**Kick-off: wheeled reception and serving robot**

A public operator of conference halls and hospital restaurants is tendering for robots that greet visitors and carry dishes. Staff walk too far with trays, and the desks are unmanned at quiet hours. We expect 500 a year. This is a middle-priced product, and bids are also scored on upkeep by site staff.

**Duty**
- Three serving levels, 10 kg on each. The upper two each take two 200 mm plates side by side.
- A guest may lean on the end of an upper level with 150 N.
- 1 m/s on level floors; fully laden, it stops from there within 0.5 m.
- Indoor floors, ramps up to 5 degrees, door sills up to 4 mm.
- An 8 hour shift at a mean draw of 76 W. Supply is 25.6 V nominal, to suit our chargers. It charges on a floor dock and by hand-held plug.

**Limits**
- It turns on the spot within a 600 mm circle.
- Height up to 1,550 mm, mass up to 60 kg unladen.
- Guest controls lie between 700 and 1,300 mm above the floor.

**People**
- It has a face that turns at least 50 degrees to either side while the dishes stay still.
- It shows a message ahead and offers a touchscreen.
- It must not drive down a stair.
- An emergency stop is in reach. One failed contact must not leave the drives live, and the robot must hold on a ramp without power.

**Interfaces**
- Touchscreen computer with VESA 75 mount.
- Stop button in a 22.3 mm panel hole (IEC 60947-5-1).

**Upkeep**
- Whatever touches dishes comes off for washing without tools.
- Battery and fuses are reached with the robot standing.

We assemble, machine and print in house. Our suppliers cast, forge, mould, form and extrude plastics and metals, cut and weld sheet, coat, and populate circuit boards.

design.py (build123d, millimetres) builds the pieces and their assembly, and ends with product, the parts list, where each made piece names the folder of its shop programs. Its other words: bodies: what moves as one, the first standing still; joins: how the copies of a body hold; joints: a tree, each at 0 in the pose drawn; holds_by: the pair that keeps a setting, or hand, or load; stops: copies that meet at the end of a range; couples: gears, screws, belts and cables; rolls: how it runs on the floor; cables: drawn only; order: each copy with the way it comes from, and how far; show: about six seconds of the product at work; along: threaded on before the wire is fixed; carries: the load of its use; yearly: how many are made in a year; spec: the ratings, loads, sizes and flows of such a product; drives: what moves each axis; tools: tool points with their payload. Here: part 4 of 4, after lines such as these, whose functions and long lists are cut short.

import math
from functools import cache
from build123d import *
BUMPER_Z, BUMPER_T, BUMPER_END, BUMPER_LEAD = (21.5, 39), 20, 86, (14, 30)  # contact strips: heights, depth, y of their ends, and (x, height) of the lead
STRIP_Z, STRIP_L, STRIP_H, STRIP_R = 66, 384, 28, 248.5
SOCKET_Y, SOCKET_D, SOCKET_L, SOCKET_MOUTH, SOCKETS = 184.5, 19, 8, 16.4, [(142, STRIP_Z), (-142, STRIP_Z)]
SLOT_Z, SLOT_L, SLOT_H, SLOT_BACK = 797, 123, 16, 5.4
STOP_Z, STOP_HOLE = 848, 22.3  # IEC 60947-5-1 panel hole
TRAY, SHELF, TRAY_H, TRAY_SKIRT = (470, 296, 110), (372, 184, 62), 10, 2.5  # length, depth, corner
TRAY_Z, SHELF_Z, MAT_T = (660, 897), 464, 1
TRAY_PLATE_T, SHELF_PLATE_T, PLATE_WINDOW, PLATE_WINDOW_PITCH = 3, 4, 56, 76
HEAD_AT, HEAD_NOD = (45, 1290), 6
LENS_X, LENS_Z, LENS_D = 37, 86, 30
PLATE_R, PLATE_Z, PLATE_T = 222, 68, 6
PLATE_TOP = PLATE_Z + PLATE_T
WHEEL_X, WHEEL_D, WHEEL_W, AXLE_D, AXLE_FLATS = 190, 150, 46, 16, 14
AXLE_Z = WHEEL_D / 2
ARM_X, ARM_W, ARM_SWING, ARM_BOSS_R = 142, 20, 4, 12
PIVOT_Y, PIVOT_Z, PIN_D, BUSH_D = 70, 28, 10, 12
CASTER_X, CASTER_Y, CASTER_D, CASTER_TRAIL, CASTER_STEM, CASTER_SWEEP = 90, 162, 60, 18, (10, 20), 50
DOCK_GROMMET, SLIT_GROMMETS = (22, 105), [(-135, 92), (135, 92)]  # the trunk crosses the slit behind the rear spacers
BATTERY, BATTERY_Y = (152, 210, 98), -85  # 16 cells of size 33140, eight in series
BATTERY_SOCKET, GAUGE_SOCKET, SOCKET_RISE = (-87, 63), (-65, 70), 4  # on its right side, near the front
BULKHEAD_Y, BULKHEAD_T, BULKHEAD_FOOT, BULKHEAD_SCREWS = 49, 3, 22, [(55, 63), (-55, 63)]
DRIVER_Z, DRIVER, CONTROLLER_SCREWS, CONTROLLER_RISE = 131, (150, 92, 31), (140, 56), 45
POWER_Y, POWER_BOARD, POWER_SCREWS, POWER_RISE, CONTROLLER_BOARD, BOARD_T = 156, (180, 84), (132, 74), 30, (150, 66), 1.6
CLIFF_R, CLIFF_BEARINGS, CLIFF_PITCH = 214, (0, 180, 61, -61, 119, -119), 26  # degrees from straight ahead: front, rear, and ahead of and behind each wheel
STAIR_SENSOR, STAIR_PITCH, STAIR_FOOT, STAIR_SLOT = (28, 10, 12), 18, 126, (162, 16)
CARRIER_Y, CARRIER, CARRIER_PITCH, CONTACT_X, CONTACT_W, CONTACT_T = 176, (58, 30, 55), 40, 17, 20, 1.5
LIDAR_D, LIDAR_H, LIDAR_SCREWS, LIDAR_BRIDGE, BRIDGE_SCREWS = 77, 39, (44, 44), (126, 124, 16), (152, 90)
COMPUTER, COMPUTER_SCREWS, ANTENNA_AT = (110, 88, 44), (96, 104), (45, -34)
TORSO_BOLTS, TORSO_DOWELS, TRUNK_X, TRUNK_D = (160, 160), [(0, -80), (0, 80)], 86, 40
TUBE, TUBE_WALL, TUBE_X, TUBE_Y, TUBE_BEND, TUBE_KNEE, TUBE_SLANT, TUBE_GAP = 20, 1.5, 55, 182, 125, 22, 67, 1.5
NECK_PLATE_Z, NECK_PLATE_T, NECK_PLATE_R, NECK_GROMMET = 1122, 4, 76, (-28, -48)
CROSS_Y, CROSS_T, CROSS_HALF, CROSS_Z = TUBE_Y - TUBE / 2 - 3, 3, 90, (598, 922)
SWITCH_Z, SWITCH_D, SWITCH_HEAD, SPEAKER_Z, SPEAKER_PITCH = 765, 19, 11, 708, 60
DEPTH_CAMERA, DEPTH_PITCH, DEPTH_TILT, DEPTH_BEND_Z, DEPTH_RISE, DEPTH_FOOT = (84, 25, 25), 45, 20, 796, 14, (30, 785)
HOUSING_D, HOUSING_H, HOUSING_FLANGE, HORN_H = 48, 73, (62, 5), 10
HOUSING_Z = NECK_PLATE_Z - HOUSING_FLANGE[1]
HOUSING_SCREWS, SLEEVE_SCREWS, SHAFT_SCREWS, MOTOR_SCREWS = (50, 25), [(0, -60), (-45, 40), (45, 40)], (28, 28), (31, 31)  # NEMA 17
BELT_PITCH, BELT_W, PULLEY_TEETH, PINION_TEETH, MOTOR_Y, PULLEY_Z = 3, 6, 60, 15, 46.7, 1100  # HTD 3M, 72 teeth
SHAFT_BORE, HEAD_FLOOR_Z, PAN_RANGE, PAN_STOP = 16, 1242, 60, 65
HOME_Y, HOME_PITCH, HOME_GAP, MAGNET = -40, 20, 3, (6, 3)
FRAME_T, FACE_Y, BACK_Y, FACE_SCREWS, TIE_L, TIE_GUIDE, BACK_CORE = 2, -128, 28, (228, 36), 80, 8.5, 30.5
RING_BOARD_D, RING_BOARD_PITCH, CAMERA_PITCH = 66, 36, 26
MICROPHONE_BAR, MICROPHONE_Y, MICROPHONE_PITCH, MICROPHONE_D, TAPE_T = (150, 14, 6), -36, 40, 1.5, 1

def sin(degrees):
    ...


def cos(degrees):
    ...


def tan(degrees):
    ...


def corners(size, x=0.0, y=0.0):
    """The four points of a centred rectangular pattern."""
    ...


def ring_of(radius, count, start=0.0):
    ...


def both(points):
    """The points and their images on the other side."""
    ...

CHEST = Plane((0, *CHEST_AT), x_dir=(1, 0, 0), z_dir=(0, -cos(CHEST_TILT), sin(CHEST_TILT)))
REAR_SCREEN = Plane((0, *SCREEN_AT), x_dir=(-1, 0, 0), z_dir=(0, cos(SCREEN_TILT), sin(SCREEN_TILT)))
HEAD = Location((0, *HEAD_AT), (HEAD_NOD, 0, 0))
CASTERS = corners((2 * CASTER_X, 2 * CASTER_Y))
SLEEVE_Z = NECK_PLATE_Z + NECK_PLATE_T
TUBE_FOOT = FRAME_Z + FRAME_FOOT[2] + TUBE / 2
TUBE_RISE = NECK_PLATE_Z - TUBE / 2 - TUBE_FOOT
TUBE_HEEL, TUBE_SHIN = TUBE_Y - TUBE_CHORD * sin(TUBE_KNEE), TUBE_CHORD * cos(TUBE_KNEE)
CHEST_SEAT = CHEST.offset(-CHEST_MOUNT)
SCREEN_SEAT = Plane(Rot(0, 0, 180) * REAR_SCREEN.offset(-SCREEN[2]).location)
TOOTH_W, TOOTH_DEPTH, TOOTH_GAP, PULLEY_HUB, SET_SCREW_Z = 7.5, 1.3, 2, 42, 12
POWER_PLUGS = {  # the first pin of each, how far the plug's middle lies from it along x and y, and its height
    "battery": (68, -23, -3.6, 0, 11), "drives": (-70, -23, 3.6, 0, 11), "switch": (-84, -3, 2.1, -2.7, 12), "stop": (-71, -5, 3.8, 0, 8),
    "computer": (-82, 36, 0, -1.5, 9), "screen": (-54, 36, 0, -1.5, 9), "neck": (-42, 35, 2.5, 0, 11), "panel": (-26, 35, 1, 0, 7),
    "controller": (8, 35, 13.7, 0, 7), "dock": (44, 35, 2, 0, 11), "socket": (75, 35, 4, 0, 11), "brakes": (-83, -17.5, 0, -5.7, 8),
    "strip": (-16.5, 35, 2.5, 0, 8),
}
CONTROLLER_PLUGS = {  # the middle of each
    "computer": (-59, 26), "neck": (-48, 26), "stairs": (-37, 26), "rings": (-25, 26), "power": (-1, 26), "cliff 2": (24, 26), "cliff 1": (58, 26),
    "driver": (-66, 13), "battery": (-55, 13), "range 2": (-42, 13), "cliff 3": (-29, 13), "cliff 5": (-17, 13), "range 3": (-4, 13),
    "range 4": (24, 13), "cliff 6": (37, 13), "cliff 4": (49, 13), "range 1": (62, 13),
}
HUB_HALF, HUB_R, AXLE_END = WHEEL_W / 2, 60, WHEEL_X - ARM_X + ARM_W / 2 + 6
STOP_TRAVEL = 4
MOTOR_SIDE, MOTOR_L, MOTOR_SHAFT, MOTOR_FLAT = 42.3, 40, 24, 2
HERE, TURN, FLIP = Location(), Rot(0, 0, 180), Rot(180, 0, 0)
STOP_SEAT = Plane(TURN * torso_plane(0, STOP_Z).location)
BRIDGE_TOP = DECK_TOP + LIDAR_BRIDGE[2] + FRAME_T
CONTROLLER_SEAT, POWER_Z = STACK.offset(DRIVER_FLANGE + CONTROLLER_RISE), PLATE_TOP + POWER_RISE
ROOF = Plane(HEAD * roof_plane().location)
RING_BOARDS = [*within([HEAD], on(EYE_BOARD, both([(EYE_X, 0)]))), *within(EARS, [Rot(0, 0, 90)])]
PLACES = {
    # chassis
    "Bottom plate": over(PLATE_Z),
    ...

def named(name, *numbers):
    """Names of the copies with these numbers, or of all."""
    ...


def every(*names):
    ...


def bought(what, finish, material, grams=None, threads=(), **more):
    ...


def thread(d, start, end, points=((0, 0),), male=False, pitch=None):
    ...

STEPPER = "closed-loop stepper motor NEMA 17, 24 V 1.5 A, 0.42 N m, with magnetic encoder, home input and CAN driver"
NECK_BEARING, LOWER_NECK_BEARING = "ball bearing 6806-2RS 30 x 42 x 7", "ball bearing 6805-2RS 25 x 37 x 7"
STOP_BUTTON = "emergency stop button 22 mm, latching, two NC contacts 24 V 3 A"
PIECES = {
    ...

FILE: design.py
    "Camera": bought("USB camera module 5 V with M12 lens", "black plastic", "ABS", 15, thread(2, 0, 6, both([(CAMERA_PITCH / 2, 0)]))),
    "Lens window": bought("coated glass window 30 x 2", "#26262a plastic", "glass", 3.5),
    "Microphone array": bought("USB microphone array 5 V, four capsules", "black plastic", "ABS", 20),
    "Home sensor": bought("Hall sensor 5 V in a flanged case", "black plastic", "PA6", 5),
    "Power switch": bought("sealed selector switch 19 mm, on, off and momentary, 24 V 5 A", "stainless steel", "stainless steel 304", 25, thread(SWITCH_D, 0, -12, male=True)),
    "Charge socket": bought("charging socket 19 mm, three poles, 30 V 10 A", "nickel", "zinc", 25, thread(SWITCH_D, 0, -12, male=True)),
    "Panel nut": bought("panel nut M19x1", "nickel", "brass C360", threads=thread(SWITCH_D, 0, 3)),
    "Stop body": bought(STOP_BUTTON, "#b8404c plastic", "PA6", 25, thread(22, 0, -11, male=True)),
    "Stop cap": bought(STOP_BUTTON, "#f4eeee plastic", "PA6", 8),
    "Stop nut": bought("panel nut M22x1", "black plastic", "PA6", threads=thread(22, 0, 4)),
    "Neck motor": bought(STEPPER, "black paint", "mild steel S235", 250, thread(3, 0, 5.5, corners(MOTOR_SCREWS))),
    "Neck rotor": bought(STEPPER, "steel", "mild steel S235", 70),
    "Neck pinion": bought("timing pulley HTD 3M, 15 teeth, bore 5", "aluminium", "aluminium 6061-T6",
                          threads=[{"male": False, "d": 3, "pitch": 0.5, "from": [6.5, 0, SET_SCREW_Z], "to": [2.5, 0, SET_SCREW_Z]}]),
    "Neck belt": bought("timing belt HTD 216-3M-6", "black rubber", "rubber CR", 4),
    "Bearing outer": bought(NECK_BEARING, "steel", "bearing steel 100Cr6", 16),
    "Bearing inner": bought(NECK_BEARING, "steel", "bearing steel 100Cr6", 9),
    "Lower bearing outer": bought(LOWER_NECK_BEARING, "steel", "bearing steel 100Cr6", 14),
    "Lower bearing inner": bought(LOWER_NECK_BEARING, "steel", "bearing steel 100Cr6", 8),
}

SIDES = (("right", 1, 1), ("left", 2, -1))
REAR_CASTERS = {"right": 4, "left": 2}
CASTER_BODIES = {k: f"{side} arm" for side, k in REAR_CASTERS.items()}
HEAD_PIECES = ("Bearing inner", "Lower bearing inner", "Neck shaft", "Stop pin", "Neck pulley", "Pulley set screw", "Home magnet", *list(PLACES)[list(PLACES).index("Head frame"):])
BODIES = {
    "chassis": ["Bottom plate-1"],
    **{f"{side} arm": [*(f"{name}-{k}" for name in ("Swing arm", "Hub stator", "Axle cap", "Tail plate")), *(f"{name}-{REAR_CASTERS[side]}" for name in ("Caster plate", "Caster nut")),
                       *(copy for name in ("Bush", "Cap screw", "Tail screw") for copy in named(name, 2 * k - 1, 2 * k))] for side, k, _ in SIDES},
    **{f"{side} wheel": [f"Hub rotor-{k}", f"Tyre-{k}"] for side, k, _ in SIDES},
    **{f"caster {k}": [f"Caster fork-{k}"] for k in range(1, 5)},
    **{f"roller {k}": [f"Caster roller-{k}"] for k in range(1, 5)},
    "head": every(*HEAD_PIECES),
    "neck rotor": every("Neck rotor", "Neck pinion", "Pinion set screw"),
    "stop cap": every("Stop cap"),
}


def joined(first, second, how):
    """Pairs the copies off evenly: each of the first goes with its share of the second."""
    first, second = (named(side) if isinstance(side, str) else side for side in (first, second))
    return [[copy, second[k * len(second) // len(first)], how] for k, copy in enumerate(first)]


SHELLS = every("Front shell", "Rear shell")
JOINS = [
    # MIG welds
    *joined("Pedestal leg", "Pedestal foot", "weld"), *joined("Pedestal leg", "Pedestal top", "weld"),
    *joined("Upright", "Frame foot", "weld"), *joined("Upright", "Neck plate", "weld"), *joined("Upright", ["Cross plate-2", "Cross plate-1"], "weld"),
    # pressed in
    ["Grommet-1", "Bottom plate-1", "press"], *joined(named("Grommet", 2, 3, 4, 5), every("Support plate", "Deck"), "press"), ["Grommet-6", "Neck plate-1", "press"],
    *joined("Block dowel", "Pivot block", "press"),
    *joined("Trunk grommet", "Pedestal top", "press"), *joined("Bush", "Swing arm", "press"), *joined("Dowel", "Pedestal top", "press"), *joined("Stop pin", "Neck shaft", "press"),
    *joined("Bearing outer", "Neck housing", "press"), *joined("Bearing inner", "Neck shaft", "press"), *joined("Ultrasonic sensor", "Strip", "press"),
    *joined("Lower bearing outer", "Neck housing", "press"), *joined("Lower bearing inner", "Neck shaft", "press"),
    *joined("Pillar seal", ["Liner-2", "Liner-1"], "press"), *joined("Socket cap", "Charge socket", "press"), *joined("Switch gasket", every("Power switch", "Charge socket"), "press"),
    *joined("Tray stud", "Tray plate", "press"), *joined("Support standoff", "Support plate", "press"), *joined("Bridge standoff", "Lidar bridge", "press"),
    *joined("Eye standoff", "Head frame", "press"),
    *(join for name in ("Bracket nut", "Frame nut", "Liner standoff") for join in joined(name, "Cross plate", "press")),
    *joined("Boss insert", "Shell boss", "press"), *joined("Back insert", "Head rear", "press"),
    # bonded with methacrylate
    *joined("Strip", "Base shell", "glue"), *joined("Base window", "Strip", "glue"), *joined("Wheel cover", "Wheel arch", "glue"), *joined("Cover magnet", "Wheel cover", "glue"),
    *joined("Rim", "Underside", "glue"), *joined("Contact strip", "Rim", "glue"), *joined("Skirt", "Upper trim", "glue"), *joined("Shell boss", SHELLS, "glue"), *joined("Waist", SHELLS, "glue"),
    *joined("Slot insert", "Front shell", "glue"), *joined("Surround", "Rear shell", "glue"), *joined("Seam tab", SHELLS, "glue"), *joined("Home magnet", "Neck pulley", "glue"),
    *joined("Chest window", "Bezel", "glue"), *joined("Bright ring", "Bezel", "glue"), *joined("Lens window", "Head front", "glue"), *joined("Visor", "Head front", "glue"),
    *joined("Eye ring", "Visor", "glue"), *joined("Pupil", "Eye ring", "glue"), *joined("Ear ring", "Head rear", "glue"), *joined("Ear cap", "Ear ring", "glue"),
    *joined(named("Battery pad", 1, 2), "Battery stop", "glue"), *joined(named("Battery pad", 3, 4), "Battery lid", "glue"),
    *joined("Microphone tape", "Head rear", "glue"), *joined("Microphone array", "Microphone tape", "glue"),
    *joined("Rim seal", "Liner", "glue"), *joined("Speaker gasket", "Cross plate", "glue"),
    # the wheel covers pull off
    *joined("Cover magnet", "Support plate", "magnet"),
    # dishes and mats lift off for washing
    *joined("Tray", "Tray plate", "rests"), *joined("Shelf", "Shelf plate", "rests"), *joined("Tray mat", "Tray", "rests"), *joined("Shelf mat", "Shelf", "rests"),
]

UP, DOWN, AHEAD, ASTERN = (0, 0, 1), (0, 0, -1), (0, -1, 0), (0, 1, 0)
NOSE, NAPE = (0, -cos(HEAD_NOD), -sin(HEAD_NOD)), (0, cos(HEAD_NOD), sin(HEAD_NOD))


def put(what, way=None, travel=0, *numbers):
    """A step for the copies of a piece, for a list of copies or for an @group."""
    names = what if isinstance(what, list) else [what] if what[0] == "@" else named(what, *numbers)
    return {"put": names, **({"from": list(way), "travel": travel} if way else {})}


def along(name, travel, *numbers, way=1):
    """Steps that bring each copy in along its own axis."""
    ways = {}
    for copy in named(name, *numbers):
        axis = PLACES[name][int(copy.rpartition("-")[2]) - 1].z_axis.direction * way
        ways.setdefault(tuple(round(v, 5) + 0.0 for v in axis), []).append(copy)
    return [put(names, axis, travel) for axis, names in ways.items()]


def group(name, way, travel, *steps):
    return [{"group": name, "steps": list(steps)}, put("@" + name, way, travel)]


def lifted_in(what, lift):
    """Through the side of the loop, and down into place."""
    return {**put(what), "path": [[0, 0, lift], [420, 0, 0]]}


def wheel_steps(side, k, way):
    """Wheel, arm and pivot are a unit that slides in from the side, and is lifted onto its dowels."""
    pair, four = (2 * k - 1, 2 * k), range(4 * k - 3, 4 * k + 1)
    return [
        {"group": f"{side} arm", "steps": [
            put("Swing arm", None, 0, k), *along("Bush", 15, *pair), put([f"Hub stator-{k}", f"Hub rotor-{k}", f"Tyre-{k}"], DOWN, 60), put("Axle cap", DOWN, 40, k), *along("Cap screw", 40, *pair),
            *group(f"{side} block", UP, 90, put("Pivot block", None, 0, k), *along("Block dowel", 20, *pair)), *along("Pivot pin", 60, k), put("Pin clip", UP, 60, k)]},
        {**put(f"@{side} arm"), "path": [[0, 0, -PLATE_T - 1], [way * 130, 0, 0]]},
        *along("Block screw", 20, *four), put("Tail plate", UP, 20, k), *along("Tail screw", 25, *pair),
    ]


def base_shell_steps(name, k, outside, inside):
    pair = (2 * k - 1, 2 * k)
    return group(f"{name} base shell", outside, 260, put("Base shell", None, 0, k),
                 *group(f"{name} strip", inside, 60, put("Strip", None, 0, k), put("Ultrasonic sensor", inside, 20, *pair), put("Base window", outside, 20, *pair)))


def cross_plate_steps(k, inside):
    four = range(4 * k - 3, 4 * k + 1)
    return group(f"cross plate {k}", inside, 40, put("Cross plate", None, 0, k), *along("Bracket nut", 8, *four), *along("Frame nut", 8, *four), *along("Liner standoff", 15, 2 * k - 1, 2 * k, way=-1))


def shell_steps(shell, k, inside):
    four = range(4 * k - 3, 4 * k + 1)
    bosses = (step for n in four for step in group(f"boss {n}", inside, 40, put("Shell boss", None, 0, n), *along("Boss insert", 15, n)))
    return [put(shell), *bosses, *along("Seam tab", 10, *four, way=-1), put("Waist", DOWN, 90, k)]


ORDER = [
    put("Bottom plate"), put("Grommet", UP, 15, 1), *along("Rebound buffer", 15), *along("Bump buffer", 15), *(step for side in SIDES for step in wheel_steps(*side)),
    *(put([f"Caster {part}-{k}" for part in ("plate", "fork", "roller")], DOWN, 30) for k in range(1, 5)), put("Caster nut", UP, 25),
    put("Cliff sensor", DOWN, 30), *along("Cliff screw", 30),
    *group("contacts", DOWN, 30, put("Contact carrier"), put("Contact", DOWN, 45), *along("Contact screw", 20)), *along("Carrier screw", 20),
    *group("battery lid", UP, 110, put("Battery lid"), put("Battery pad", DOWN, 110, 3, 4)),
    *group("rear battery stop", UP, 110, put("Battery stop", None, 0, 2), put("Battery pad", AHEAD, 15, 2)), *along("Lid screw", 110),
    put("Bulkhead", UP, 110), *along("Bulkhead screw", 110), put("Wheel driver", ASTERN, 40), *along("Controller pillar", 40), put("Controller board", ASTERN, 20), *along("Board screw", 20, *range(1, 5)),
    *along("Power pillar", 40), put("Power board", UP, 80), *along("Board screw", 20, *range(5, 11)),
    put("Post", UP, 110), *along("Post screw", 30), *along("Underside pillar", 20),
    *group("underside", DOWN, 70, put("Underside"), put("Rim", UP, 30), put("Contact strip", AHEAD, 30, 1), put("Contact strip", ASTERN, 30, 2)), *along("Underside screw", 20),
    *group("support plate", UP, 130, put("Support plate"), *along("Support standoff", 15, way=-1), put("Grommet", UP, 15, 2, 3)),
    put("Lower trim", UP, 20), *along("Trim screw", 20),
    put("Slit spacer", UP, 20),
    *group("deck", UP, 40, put("Deck"), put("Grommet", UP, 15, 4, 5),
           *(step for k in range(1, 5) for step in group(f"stair sensor {k}", UP, 30, put("Stair bracket", None, 0, k), *along("Stair sensor", 15, k), *along("Stair screw", 30, 2 * k - 1, 2 * k))),
           *along("Stair bracket screw", 25),
           *group("lidar", UP, 40, put("Lidar bridge"), *along("Bridge standoff", 15, way=-1), put("Lidar", DOWN, 30), *along("Lidar screw", 15),
                  put("Computer", UP, 20), *along("Computer screw", 50), *along("Antenna", 15)), *along("Bridge screw", 25)),
    *group("pedestal", UP, 170, put("Pedestal foot"), put("Pedestal leg", UP, 20), put("Pedestal top", UP, 20), put("Dowel", UP, 15), put("Trunk grommet", DOWN, 20)), *along("Post bolt", 60),
    *group("skirt", UP, 210, put("Upper trim"), put("Skirt", UP, 20)), *along("Skirt screw", 20),
    *group("torso", UP, 60, put("Frame foot"), put("Upright", UP, 20), put("Neck plate", UP, 20), *cross_plate_steps(1, ASTERN), *cross_plate_steps(2, AHEAD), put("Grommet", UP, 15, 6),
           # the neck's bearings are pressed on the bench: the upper one onto the shaft by its inner ring, the lower one by both rings at once
           *group("neck bearing", DOWN, 130, put("Neck housing"),
                  *group("neck shaft", UP, 110, put("Neck shaft"), *along("Stop pin", 15), put(["Bearing outer-1", "Bearing inner-1"], DOWN, 95)),
                  put(["Lower bearing outer-1", "Lower bearing inner-1"], DOWN, 30)),
           *along("Housing screw", 15), put(["Neck motor-1", "Neck rotor-1"], UP, 70), *along("Motor screw", 25), put("Home sensor", DOWN, 25), *along("Home screw", 20),
           *group("neck pulley", DOWN, 25, put("Neck pulley"), *along("Home magnet", 8)), *along("Pulley set screw", 12), put("Neck pinion", DOWN, 20), *along("Pinion set screw", 8),
           {"put": ["Neck belt-1"], "in_place": "wound"},  # an endless belt, slipped on slack and tensioned by sliding the motor
           *along("Speaker", 30), *along("Speaker screw", 25), *along("Speaker gasket", 15),
           *group("depth camera", AHEAD, 40, put("Depth bracket"), *along("Depth camera", 15), *along("Depth screw", 15)), *along("Depth bracket screw", 30),
           *along("Power switch", 35), *along("Charge socket", 35), *along("Panel nut", 35), *along("Switch gasket", 25),
           *group("chest display", AHEAD, 30, put("Chest bracket"), *along("Chest panel", 15), *along("Panel screw", 15)), put("Screen bracket", ASTERN, 30), *along("Bracket screw", 20),
           # the shells, with their bosses bonded in, close on each other's tabs and are strapped; then each jack is turned out onto its boss, and screwed to it
           *along("Jack screw", 20),
           *group("front shell", AHEAD, 230, *shell_steps("Front shell", 1, ASTERN), put("Slot insert", ASTERN, 20)),
           *group("rear shell", ASTERN, 230, *shell_steps("Rear shell", 2, AHEAD), put(["Stop body-1", "Stop cap-1"], STOP_SEAT.z_dir, 40), *along("Stop nut", 35),
                  put("Surround", REAR_SCREEN.z_dir, 100)),
           *along("Boss screw", 30)),
    put("Torso washer", UP, 90), *along("Torso bolt", 90),
    put("Bezel", CHEST.z_dir, 70), *along("Bezel screw", 20), *along("Chest window", 15), *along("Bright ring", 15), *along("Touchscreen", 30), *along("Screen screw", 70),
    *group("right liner", (1, 0, 0), 190, put("Liner", None, 0, 1), put("Rim seal", (-1, 0, 0), 190, 1), put("Pillar seal", UP, 15, 3, 4), put(every("Lower seam seal", "Upper seam seal"), (-1, 0, 0), 15)),
    *group("left liner", (-1, 0, 0), 190, put("Liner", None, 0, 2), put("Rim seal", (1, 0, 0), 190, 2), put("Pillar seal", UP, 15, 1, 2)), *along("Liner screw", 15), *along("Socket cap", 15),
    *along("Shelf pillar", 80), put("Shelf plate", UP, 40), *along("Shelf screw", 20), put("Shelf", UP, 40), put("Shelf mat", UP, 10),
    *along("Rail spacer", 35, way=-1), put("Tray rail", ASTERN, 30, 1, 3), put("Tray rail", AHEAD, 30, 2, 4), *along("Rail screw", 45),
    *(step for k in (1, 2) for step in ({"group": f"tray plate {k}", "steps": [put("Tray plate", None, 0, k), put("Tray stud", UP, 20, *range(4 * k - 3, 4 * k + 1))]}, lifted_in(f"@tray plate {k}", 13))),
    put("Tray washer", DOWN, 15), put("Tray nut", DOWN, 15), lifted_in("Tray", 4), put("Tray mat", UP, 10),
    put("Neck sleeve", UP, 125), *along("Sleeve screw", 115),
    *group("head frame", UP, 30, put("Head frame"), *along("Eye standoff", 15, way=-1), *along("Camera", 15), *along("Camera screw", 15)), *along("Head screw", 15),
    *group("head rear", NAPE, 200, put("Head rear"), *along("Back insert", 110), *along("Ring board", 15, 3, 4), *along("Ear screw", 15), *along("Ear nut", 15),
           *along("Microphone tape", 15, way=-1), *along("Microphone array", 15, way=-1), *along("Head tie", 100, 1, 2, 3, 4), *along("Head tie", 20, 5, 6, 7, 8)),
    *along("Ring board", 15, 1, 2), *along("Eye screw", 15),
    put("Head front", NOSE, 120), *along("Face screw", 30), *along("Lens window", 10), *along("Ear ring", 15), *along("Ear cap", 10),
    *group("visor", NOSE, 160, put("Visor"), put("Eye ring", NAPE, 15), *along("Pupil", 10)),
    # the base is closed last, and opens the same way with the robot standing: the front half for the battery, the rear half for fuses, boards and plugs
    put("Battery", AHEAD, 240), *group("front battery stop", AHEAD, 30, put("Battery stop", None, 0, 1), put("Battery pad", ASTERN, 15, 1)), *along("Thumb screw", 15),
    *base_shell_steps("front", 1, AHEAD, ASTERN), *base_shell_steps("rear", 2, ASTERN, AHEAD), *along("Shell screw", 20),
    *(step for side, k, way in SIDES for step in group(f"{side} cover", (way, 0, 0), 40, put("Wheel cover", None, 0, k), put("Cover magnet", (-way, 0, 0), 15, 2 * k - 1, 2 * k), put("Wheel arch", (-way, 0, 0), 25, k))),
]


# ---------------------------------------------------------------- cables
def cable(d, colour, *route):
    """A cable from corner to corner. Each bend has 3.5 d of radius, or the corner's fourth number; a name hands the cable on to that body."""
    stops, body = [], "chassis"
    for item in route:
        if isinstance(item, str):
            body = item
        else:
            stops.append((body, Vector(item[:3]), item[3] if len(item) > 3 else 3.5 * d))
    ways = [(b[1] - a[1]).normalized() for a, b in zip(stops, stops[1:])]
    through = [(*stops[0][:2], ways[0])]
    for (body, corner, radius), a, b in zip(stops[1:], ways, ways[1:]):
        half = a.get_angle(b) / 2
        if half < 1:
            through.append((body, corner, a))
        else:
            crown = corner + (b - a).normalized() * radius * (1 / cos(half) - 1)
            through += [(body, corner - a * radius * tan(half), a), (body, crown, (a + b).normalized()), (body, corner + b * radius * tan(half), b)]
    through.append((*stops[-1][:2], ways[-1]))
    return {"d": d, "finish": f"{colour} rubber", "through": [[body, [round(v, 3) for v in point], [round(v, 4) for v in way]] for body, point, way in through]}


def spots(place, *points):
    return [tuple((place * Pos(*point)).position) for point in points]


def power_plug(name, z, aside=0):
    """Out of a plug of the power board, up to height z."""
    x, y, across, along, height = POWER_PLUGS[name]
    return [(x + across + aside, POWER_Y + y + along, h) for h in (POWER_Z + BOARD_T + height, z)]


def controller_plug(name, y, x=None):
    """Out of a plug of the controller, back to y, and across to x."""
    start = CONTROLLER_SEAT.from_local_coords((*CONTROLLER_PLUGS[name], BOARD_T + 7))
    return [tuple(start), (start.X, y, start.Z), *([(x, y, start.Z)] if x else [])]


def terminal(x, z, y=0):
    """From x into a terminal at that end of the wheel driver."""
    return [(at, BULKHEAD_Y + 14 + y, z) for at in (x, math.copysign(DRIVER[0] / 2 - 2, x))]


def battery_plug(socket, x, y=0):
    """From x into a socket on the battery's side."""
    return [(at, BATTERY_Y + socket[0] + y, PLATE_TOP + socket[1]) for at in (x, BATTERY[0] / 2 + SOCKET_RISE)]


def stair_plug(k, way, reach):
    """Out of one end of a stair sensor."""
    return spots(PLACES["Stair sensor"][k - 1], *((way * x, 0, STAIR_SENSOR[2] / 2) for x in (STAIR_SENSOR[0] / 2, reach)))


def slit(side, k, low, high):
    """Up through the k-th of six places in the grommets of the lidar slit."""
    x, y = ring_of(5.6, 6)[k]
    return [(side * (SLIT_GROMMETS[1][0] + x), SLIT_GROMMETS[1][1] + y, z) for z in (low, high)]


def hole_x(x):
    """Where the cable of the lane at x passes the pedestal."""
    return math.copysign(TRUNK_X - 14 + 0.8 * (abs(x) - 96), x)


def from_slit(x, way, k, low, rise=0):
    side = math.copysign(1, x)
    up = slit(side, k, low, 232 + rise)
    return [*up, (up[1][0] - side * 4, way * 20, 275 + rise), (hole_x(x), way * 24, 318 + rise), (hole_x(x), way * 6, 352 + rise / 2)]


def from_computer(x, way):
    z = BRIDGE_TOP + 44 - 1.3 * (abs(hole_x(x)) - 72)
    return [(math.copysign(COMPUTER[0] / 2, x), way * 6, z), (hole_x(x), way * 6, z)]


def lane(x, way):
    """Up through the frame's foot and along its hoop, between shell and liner, at the front (way -1) or rear."""
    return [(hole_x(x), way * 6, TUBE_FOOT), (hole_x(x), way * TUBE_HEEL, TUBE_FOOT, TUBE_BEND), (x, way * TUBE_Y, TUBE_FOOT + TUBE_SHIN, TUBE_BEND)]


def branch(x, way, z, end, y=197):
    """Off the lane, and across in front of the upright."""
    return [*lane(x, way), (x, way * TUBE_Y, z - 70), (x, way * y, z), (end, way * y, z)]


def shoulder(x, way):
    return (x, way * TUBE_Y, TUBE_FOOT + TUBE_RISE - TUBE_SHIN, TUBE_BEND)


def crown(x, way, y):
    """The whole lane, to the top of the loop."""
    return [*lane(x, way), shoulder(x, way), (x, way * TUBE_HEEL, PULLEY_Z + 4, 100), (x, y, PULLEY_Z + 4), (math.copysign(68, x), y, PULLEY_Z - 8)]


def neck(y, z):
    """Up the hollow shaft, where the cable twists, to height z in the head."""
    return [(0, y, PULLEY_Z - 13), (0, y, PULLEY_Z + 6), "head", (0, y, HEAD_FLOOR_Z), (0, y, z)]


def stepper(x, y):
    z = SLEEVE_Z + MOTOR_L + 6
    return [(x, NECK_GROMMET[1], PULLEY_Z - 12), (x, NECK_GROMMET[1], z), (x - 12, 0, z), (x - 12, y, z), (1 - MOTOR_SIDE / 2, y, z)]


def ring_plug(k, way):
    """From behind a ring board, through its middle, to one of its two plugs."""
    return spots(RING_BOARDS[k], (0, way * 2, -26), (0, way * 2, 5.6), (0, way * 13, 3.1))


def chest_socket(x):
    return [*lane(x, -1), (x, -TUBE_Y, 900), *spots(CHEST_SEAT.location, (x, -38, -30), (math.copysign(74, x), -38, -30), (math.copysign(74, x), -38, 0))]


def screen_socket(x):
    return [*lane(x, 1), shoulder(x, 1), *spots(TURN * SCREEN_SEAT.location, (-x, 0, -36), (math.copysign(69.5, -x), 0, -36), (math.copysign(69.5, -x), 0, 0))]


def range_lead(x, y, z):
    """From the plug under a range sensor, up round the rim of the bottom plate."""
    return [(x * (SOCKETS[0][0] + 4), y * (SOCKET_Y - 2), STRIP_Z - 11), (x * 160, y * 167, STRIP_Z - 11), (x * 160, y * 167, z)]


def cliff_lead(k, z):
    """From the side of a cliff sensor, up round the rim of the bottom plate."""
    return spots(Rot(0, 0, CLIFF_BEARINGS[k - 1]), (0, -CLIFF_R - 7, 54), (0, -CLIFF_R - 17, 54), (0, -CLIFF_R - 17, z))


POLES, POWER_LANE_Z, SENSOR_LANE_Z = (3.6, -3.6), PLATE_TOP + BATTERY_SOCKET[1], PLATE_TOP + GAUGE_SOCKET[1]  # XT60

# Supply rails, all from the power board:
#   25.6 V battery, 30 Ah, fuse 25 A; charged at 5 A from the dock contacts or the socket, each behind its own diodes, through one 10 A fuse.
#   25.6 V drives: wheels 12 A rated and 24 A peak, neck stepper 0.4 A; through two 30 A relays in series, each on its own contact of the stop button.
#   The 10 ohm precharge bridges the second only through a relay of its own, on the second contact, and a resettable fuse; so either contact alone leaves the rail dead.
#   At each start the controller closes one channel at a time and reads the rail back, and so finds a welded contact.
#   25.6 V brakes, 0.5 A, from the drive rail through the brake relay. They are spring-applied: without power each holds 4 N m, and 5 degrees fully laden asks 2.6.
#   The brake relay has its own line from the controller, and its coil is fed through the stop button and the wheel driver's ready contact: a driver that trips sets the brakes.
#   Stop button, contact strips, power switch and the charger's plug drop all relays within 30 ms, and the button takes the wheel driver's enable away too (stop category 0).
#   The contact strips' loop ends in 8.2 kilohm, and a comparator on the power board drops the relays if it is shorted or broken.
#   A controller that hangs drops them within 80 ms, by its watchdog. The power switch's momentary position frees the brakes, so that the robot can be pushed when off.
#   12 V 5 A: computer 1.7 A, touchscreen 1 A.    5 V 3 A: chest panel 0.5 A, controller with sensors and rings 1.1 A.
# No plug fits a socket of another voltage; leads of 25.6 V are red or orange, those of 12 V brown, and the 5 V lead violet.
# Each hub motor's phases, Hall sensors, encoder and brake reach the wheel driver's terminals in one lead, and there meet the power board's lead for brakes, enable and ready.
# Wheel driver, neck stepper, stair sensors and the battery's charge counter are on CAN with the controller; the neck's home sensor is wired to the stepper's driver.
# Range and cliff sensors and the ring boards hang on the controller, which also reads stop button, dock and socket. The computer feeds its own fan, the lidar,
# the depth camera, both cameras and the microphones by USB, and drives the speakers and the chest panel.
# Battery and drives have single silicone leads of 4 mm2, and each dock contact a single lead; the others hold all their cores in one sheath.
BROWN, VIOLET = "#7a4a22", "#7a3fb0"
CABLES = [
    # battery, drives and charging
    *(cable(4.4, colour, *power_plug("battery", POWER_LANE_Z, pole), (x, y, POWER_LANE_Z), *battery_plug(BATTERY_SOCKET, x, -pole))
      for pole, x, y, colour in zip(POLES, (101.5, 96), (102, 99), ("black", "red"))),
    *(cable(4.4, colour, *power_plug("drives", POWER_LANE_Z, pole), (x, y, POWER_LANE_Z), *terminal(x, POWER_LANE_Z, pole))
      for pole, x, y, colour in zip(POLES, (-89, -95), (104, 106), ("red", "black"))),
    *(cable(6, "black", f"{side} arm", (way * (WHEEL_X - AXLE_END), 0, AXLE_Z), (way * (WHEEL_X - AXLE_END - 2), 0, AXLE_Z), "chassis", (way * 109, 0, AXLE_Z), (way * 95, 6, 115),
            *terminal(way * 95, 115)) for side, _, way in SIDES),

    *(cable(3, colour, (x, CARRIER_Y - CARRIER[1] / 2 - CONTACT_T, 46.5), (x, 150, 46.5), (DOCK_GROMMET[0] + aside, 122, 46.5), *((DOCK_GROMMET[0] + aside, DOCK_GROMMET[1], z) for z in (46.5, 88)),
            *((top[0], 213, z) for z in (88, top[2])), top, plug) for x, aside, colour in ((CONTACT_X, 2, "black"), (-CONTACT_X, -2, "red")) for plug, top in [power_plug("dock", 128, aside)]),
    cable(3, "orange", *power_plug("brakes", 135), (-101, 112, 135), *terminal(-101, 126)),
    cable(4, "red", *power_plug("socket", 163), *from_slit(96, 1, 1, 163), *lane(96, 1), (96, TUBE_Y, SWITCH_Z - 70), (96, 197, SWITCH_Z), (0, 207.5, SWITCH_Z), (0, CROSS_Y + 22, SWITCH_Z)),
    # switch, stop button and low-voltage supplies
    cable(3, "red", *power_plug("switch", 150), *from_slit(-96, -1, 5, 150), *branch(-96, -1, SWITCH_Z, -8.5, 195.5)),
    cable(3, "yellow", *power_plug("stop", 166), *from_slit(-96, 1, 1, 166, 46), *branch(-96, 1, STOP_Z - 2, -10.5)),
    # contact strips: the lead to the rear one, and the link to the front one, round the outside of the rim
    cable(2, "yellow", *power_plug("strip", 128), *((-BUMPER_LEAD[0], 234, z) for z in (128, BUMPER_LEAD[1])), (-BUMPER_LEAD[0], 247.5, BUMPER_LEAD[1])),
    cable(2, "yellow", (235, BUMPER_END - 0.5, BUMPER_LEAD[1]), (266.1, 0, BUMPER_LEAD[1], 240), (235, 0.5 - BUMPER_END, BUMPER_LEAD[1])),
    cable(4, BROWN, *power_plug("screen", 154), (-112, 150, 154), *from_slit(-107, 1, 4, 154, -12), *screen_socket(-107)),
    cable(4, "orange", *power_plug("neck", 159), *from_slit(-114, -1, 0, 159, 32), *crown(-114, -1, -12), *stepper(NECK_GROMMET[0] - 2.5, MOTOR_Y + 8)),
    cable(4, BROWN, *power_plug("computer", 163), *slit(-1, 3, 163, 262), (-25, 92, 262), (-25, COMPUTER[1] / 2, 262)),
    cable(3, VIOLET, *power_plug("panel", 170), *from_slit(-107, -1, 2, 170, 26), *chest_socket(-107)),
    cable(4, "grey", *power_plug("controller", 157), *controller_plug("power", 145)[::-1]),
    # controller
    cable(3, "green", *controller_plug("driver", 117, 88), *terminal(88, SENSOR_LANE_Z)),
    cable(3, "green", *controller_plug("battery", 121, 95), *battery_plug(GAUGE_SOCKET, 95)),
    cable(3, "grey", *controller_plug("computer", 117, 112), *slit(1, 3, 157, 262), (25, 92, 262), (25, COMPUTER[1] / 2, 262)),
    cable(3, "green", *controller_plug("neck", 121, 116), *from_slit(114, -1, 4, 149, 8), *crown(114, -1, -20), *stepper(NECK_GROMMET[0] + 2.5, MOTOR_Y - 2)),
    cable(3, "green", *controller_plug("stairs", 125, 121), *slit(1, 2, 159, 230), *stair_plug(2, -1, 60)[::-1]),
    *(cable(3, "green", *stair_plug(a, 1, reach), *stair_plug(b, -1, reach)[::-1]) for a, b, reach in ((2, 3, 35), (3, 4, 125), (4, 1, 35))),
    *(cable(2.5, "grey", *controller_plug(f"range {k}", y, side * 124), (side * 124, -125, SENSOR_LANE_Z), *range_lead(side, -1, SENSOR_LANE_Z)[::-1]) for k, side, y in ((1, -1, 117), (2, 1, 125))),
    *(cable(2.5, "grey", *controller_plug(f"range {k}", y, side * 125), *range_lead(side, 1, SENSOR_LANE_Z)[::-1]) for k, side, y in ((3, 1, 137), (4, -1, 129))),
    cable(2.5, "grey", *controller_plug("cliff 1", 117, -92), (-92, 20, 157), *((-104, -16, z) for z in (157, 54)), (0, -70, 54), (0, 7 - CLIFF_R, 54)),
    cable(2.5, "grey", *controller_plug("cliff 2", 140), *cliff_lead(2, 150)[::-1]),
    *(cable(2.5, "grey", *controller_plug(f"cliff {k}", y, side * 128), (side * 128, -90, SENSOR_LANE_Z), *cliff_lead(k, SENSOR_LANE_Z)[::-1]) for k, side, y in ((3, 1, 129), (4, -1, 121))),
    *(cable(2.5, "grey", *controller_plug(f"cliff {k}", y, side * 150), *cliff_lead(k, SENSOR_LANE_Z)[::-1]) for k, side, y in ((5, 1, 133), (6, -1, 125))),
    cable(2, "grey", *((x, HOME_Y - 2, PULLEY_Z + SET_SCREW_Z) for x in (-6, NECK_GROMMET[0])), *((x, y, SLEEVE_Z + MOTOR_L + 2) for x, y in ((NECK_GROMMET[0], HOME_Y - 2), (-34, 0), (-34, MOTOR_Y - 10), (1 - MOTOR_SIDE / 2, MOTOR_Y - 10)))),
    # eye and ear rings, on flat three-way ribbon
    cable(1.2, "blue", *controller_plug("rings", 129, 146), *from_slit(120, -1, 0, 157, 18), *crown(120, -1, -6), *neck(-6, 1252), *ring_plug(0, 1)),
    *(cable(1.2, "blue", "head", *ring_plug(a, way)[::-1], *ring_plug(b, other)) for a, way, b, other in ((0, -1, 2, 1), (2, -1, 3, 1), (3, -1, 1, 1))),
    # computer
    cable(3, "black", (0, -LIDAR_D / 2, 220), (0, -78, 220), (0, -78, 258), (0, -COMPUTER[1] / 2, 258)),
    cable(4, "black", *from_computer(96, -1), *branch(96, -1, SLOT_Z + 5, DEPTH_CAMERA[0] / 2)),
    cable(4, "black", *from_computer(107, -1), *chest_socket(107)),
    cable(4, "blue", *from_computer(107, 1), *screen_socket(107)),
    *(cable(2, "white", *from_computer(-101, way), *branch(-101, way, SPEAKER_Z, 0, 200), (0, way * (CROSS_Y + CROSS_T + 20), SPEAKER_Z)) for way in (-1, 1)),
    cable(3, "black", *from_computer(124, 1), *crown(124, 1, -2), *neck(-2, 1310), tuple(ROOF.offset(-TAPE_T - MICROPHONE_BAR[2]).origin)),
    *(cable(3, "black", *from_computer(x, 1), *crown(x, 1, y), *neck(y, 1310), *spots(HEAD, (side * LENS_X, FACE_Y + 45, LENS_Z), (side * LENS_X, FACE_Y + 12, LENS_Z)))
      for x, y, side in ((119, 2, 1), (114, 6, -1))),
]

product = {
    "name": "Wheeled reception and tray robot",
    "yearly": 500,
    "pieces": PIECES,
    "bodies": BODIES,
    "joins": JOINS,
    "joints": [
        *({"name": f"{side} arm", "type": "hinge", "on": "chassis", "moves": f"{side} arm", "at": [way * ARM_X, PIVOT_Y, PIVOT_Z], "axis": [-1, 0, 0], "range": [-ARM_SWING, ARM_SWING]}
          for side, _, way in SIDES),
        *({"name": f"{side} wheel", "type": "hinge", "on": f"{side} arm", "moves": f"{side} wheel", "at": [way * WHEEL_X, 0, AXLE_Z], "axis": [1, 0, 0]} for side, _, way in SIDES),
        *({"name": f"swivel {k}", "type": "hinge", "on": CASTER_BODIES.get(k, "chassis"), "moves": f"caster {k}", "at": [x, y, PLATE_Z - 5], "axis": [0, 0, 1]} for k, (x, y) in enumerate(CASTERS, 1)),
        *({"name": f"roller {k}", "type": "hinge", "on": f"caster {k}", "moves": f"roller {k}", "at": [x, y + CASTER_TRAIL, CASTER_D / 2], "axis": [1, 0, 0]} for k, (x, y) in enumerate(CASTERS, 1)),
        {"name": "head pan", "type": "hinge", "on": "chassis", "moves": "head", "at": [0, 0, HOUSING_Z + HOUSING_H / 2], "axis": [0, 0, 1], "range": [-PAN_RANGE, PAN_RANGE]},
        {"name": "neck rotor", "type": "hinge", "on": "chassis", "moves": "neck rotor", "at": [0, MOTOR_Y, SLEEVE_Z], "axis": [0, 0, 1]},
        {"name": "stop button", "type": "slide", "on": "chassis", "moves": "stop cap", "at": list(STOP_SEAT.origin), "axis": list(-STOP_SEAT.z_dir), "range": [0, STOP_TRAVEL], "holds_by": ["Stop body-1", "Stop cap-1"]},
    ],
    # The head's range is the controller's: its stop pin meets the neck housing 5 degrees further on.
    "stops": [
        *({"joint": f"{side} arm", "at": ARM_SWING, "between": [f"Swing arm-{k}", f"Bump buffer-{k}"]} for side, k, _ in SIDES),
        *({"joint": f"{side} arm", "at": -ARM_SWING, "between": [f"Swing arm-{k}", f"Rebound buffer-{k}"]} for side, k, _ in SIDES),
        *({"joint": "stop button", "at": at, "between": ["Stop cap-1", "Stop body-1"]} for at in (0, STOP_TRAVEL)),
    ],
    "couples": [{"follows": "neck rotor", "drive": "head pan", "between": ["Neck pinion-1", "Neck pulley-1"], "belt": "Neck belt-1"}],
    "rolls": {"along": [0, -1, 0], "wheels": [*([f"{side} wheel", f"Tyre-{k}"] for side, k, _ in SIDES), *([f"roller {k}", f"Caster roller-{k}"] for k in range(1, 5))]},
    "drives": [
        *({"joint": f"{side} wheel", "by": [f"Hub stator-{k}", f"Hub rotor-{k}"], "rated": 5, "peak": 12, "speed": 764, "brake": True} for side, k, _ in SIDES),  # 1 m/s
        {"joint": "head pan", "by": ["Neck motor-1", "Neck rotor-1"], "rated": 1.5, "peak": 1.6, "speed": 60, "brake": False},  # 0.42 N m through 4 : 1
    ],
    "tools": [{"on": copy, "at": [0, 0, z + TRAY_H], "payload_kg": 10} for copy, z in zip(every("Shelf", "Tray"), (SHELF_Z, *TRAY_Z))],
    "carries": [{"on": [copy], "newtons": 100} for copy in every("Shelf", "Tray")],
    "cables": CABLES,
    "order": ORDER,
    "show": [
        {"light": True, "seconds": 0.4},
        {"move": {"roll": 450}, "seconds": 1.8},
        {"move": {"head pan": 50}, "seconds": 0.9},
        {"move": {"head pan": -50}, "seconds": 1.6},
        {"move": {"head pan": 0, "roll": 0}, "seconds": 1.8},
    ],
    "spec": {"size": [515, 537, 1392], "grams": 50000, "volts": 25.6, "watts": 76, "run_hours": 8, "mates": [["Screen bracket-1", "VESA 75"], ["Neck plate-1", "NEMA 17"]],
             "loads": [{"on": "Tray plate-2", "newtons": 150, "way": [0, 0, -1], "at": [TRAY[0] / 2 - 15, 0, TRAY_Z[1] + TRAY_PLATE_T]}]},  # a guest leans on a tray's end
}
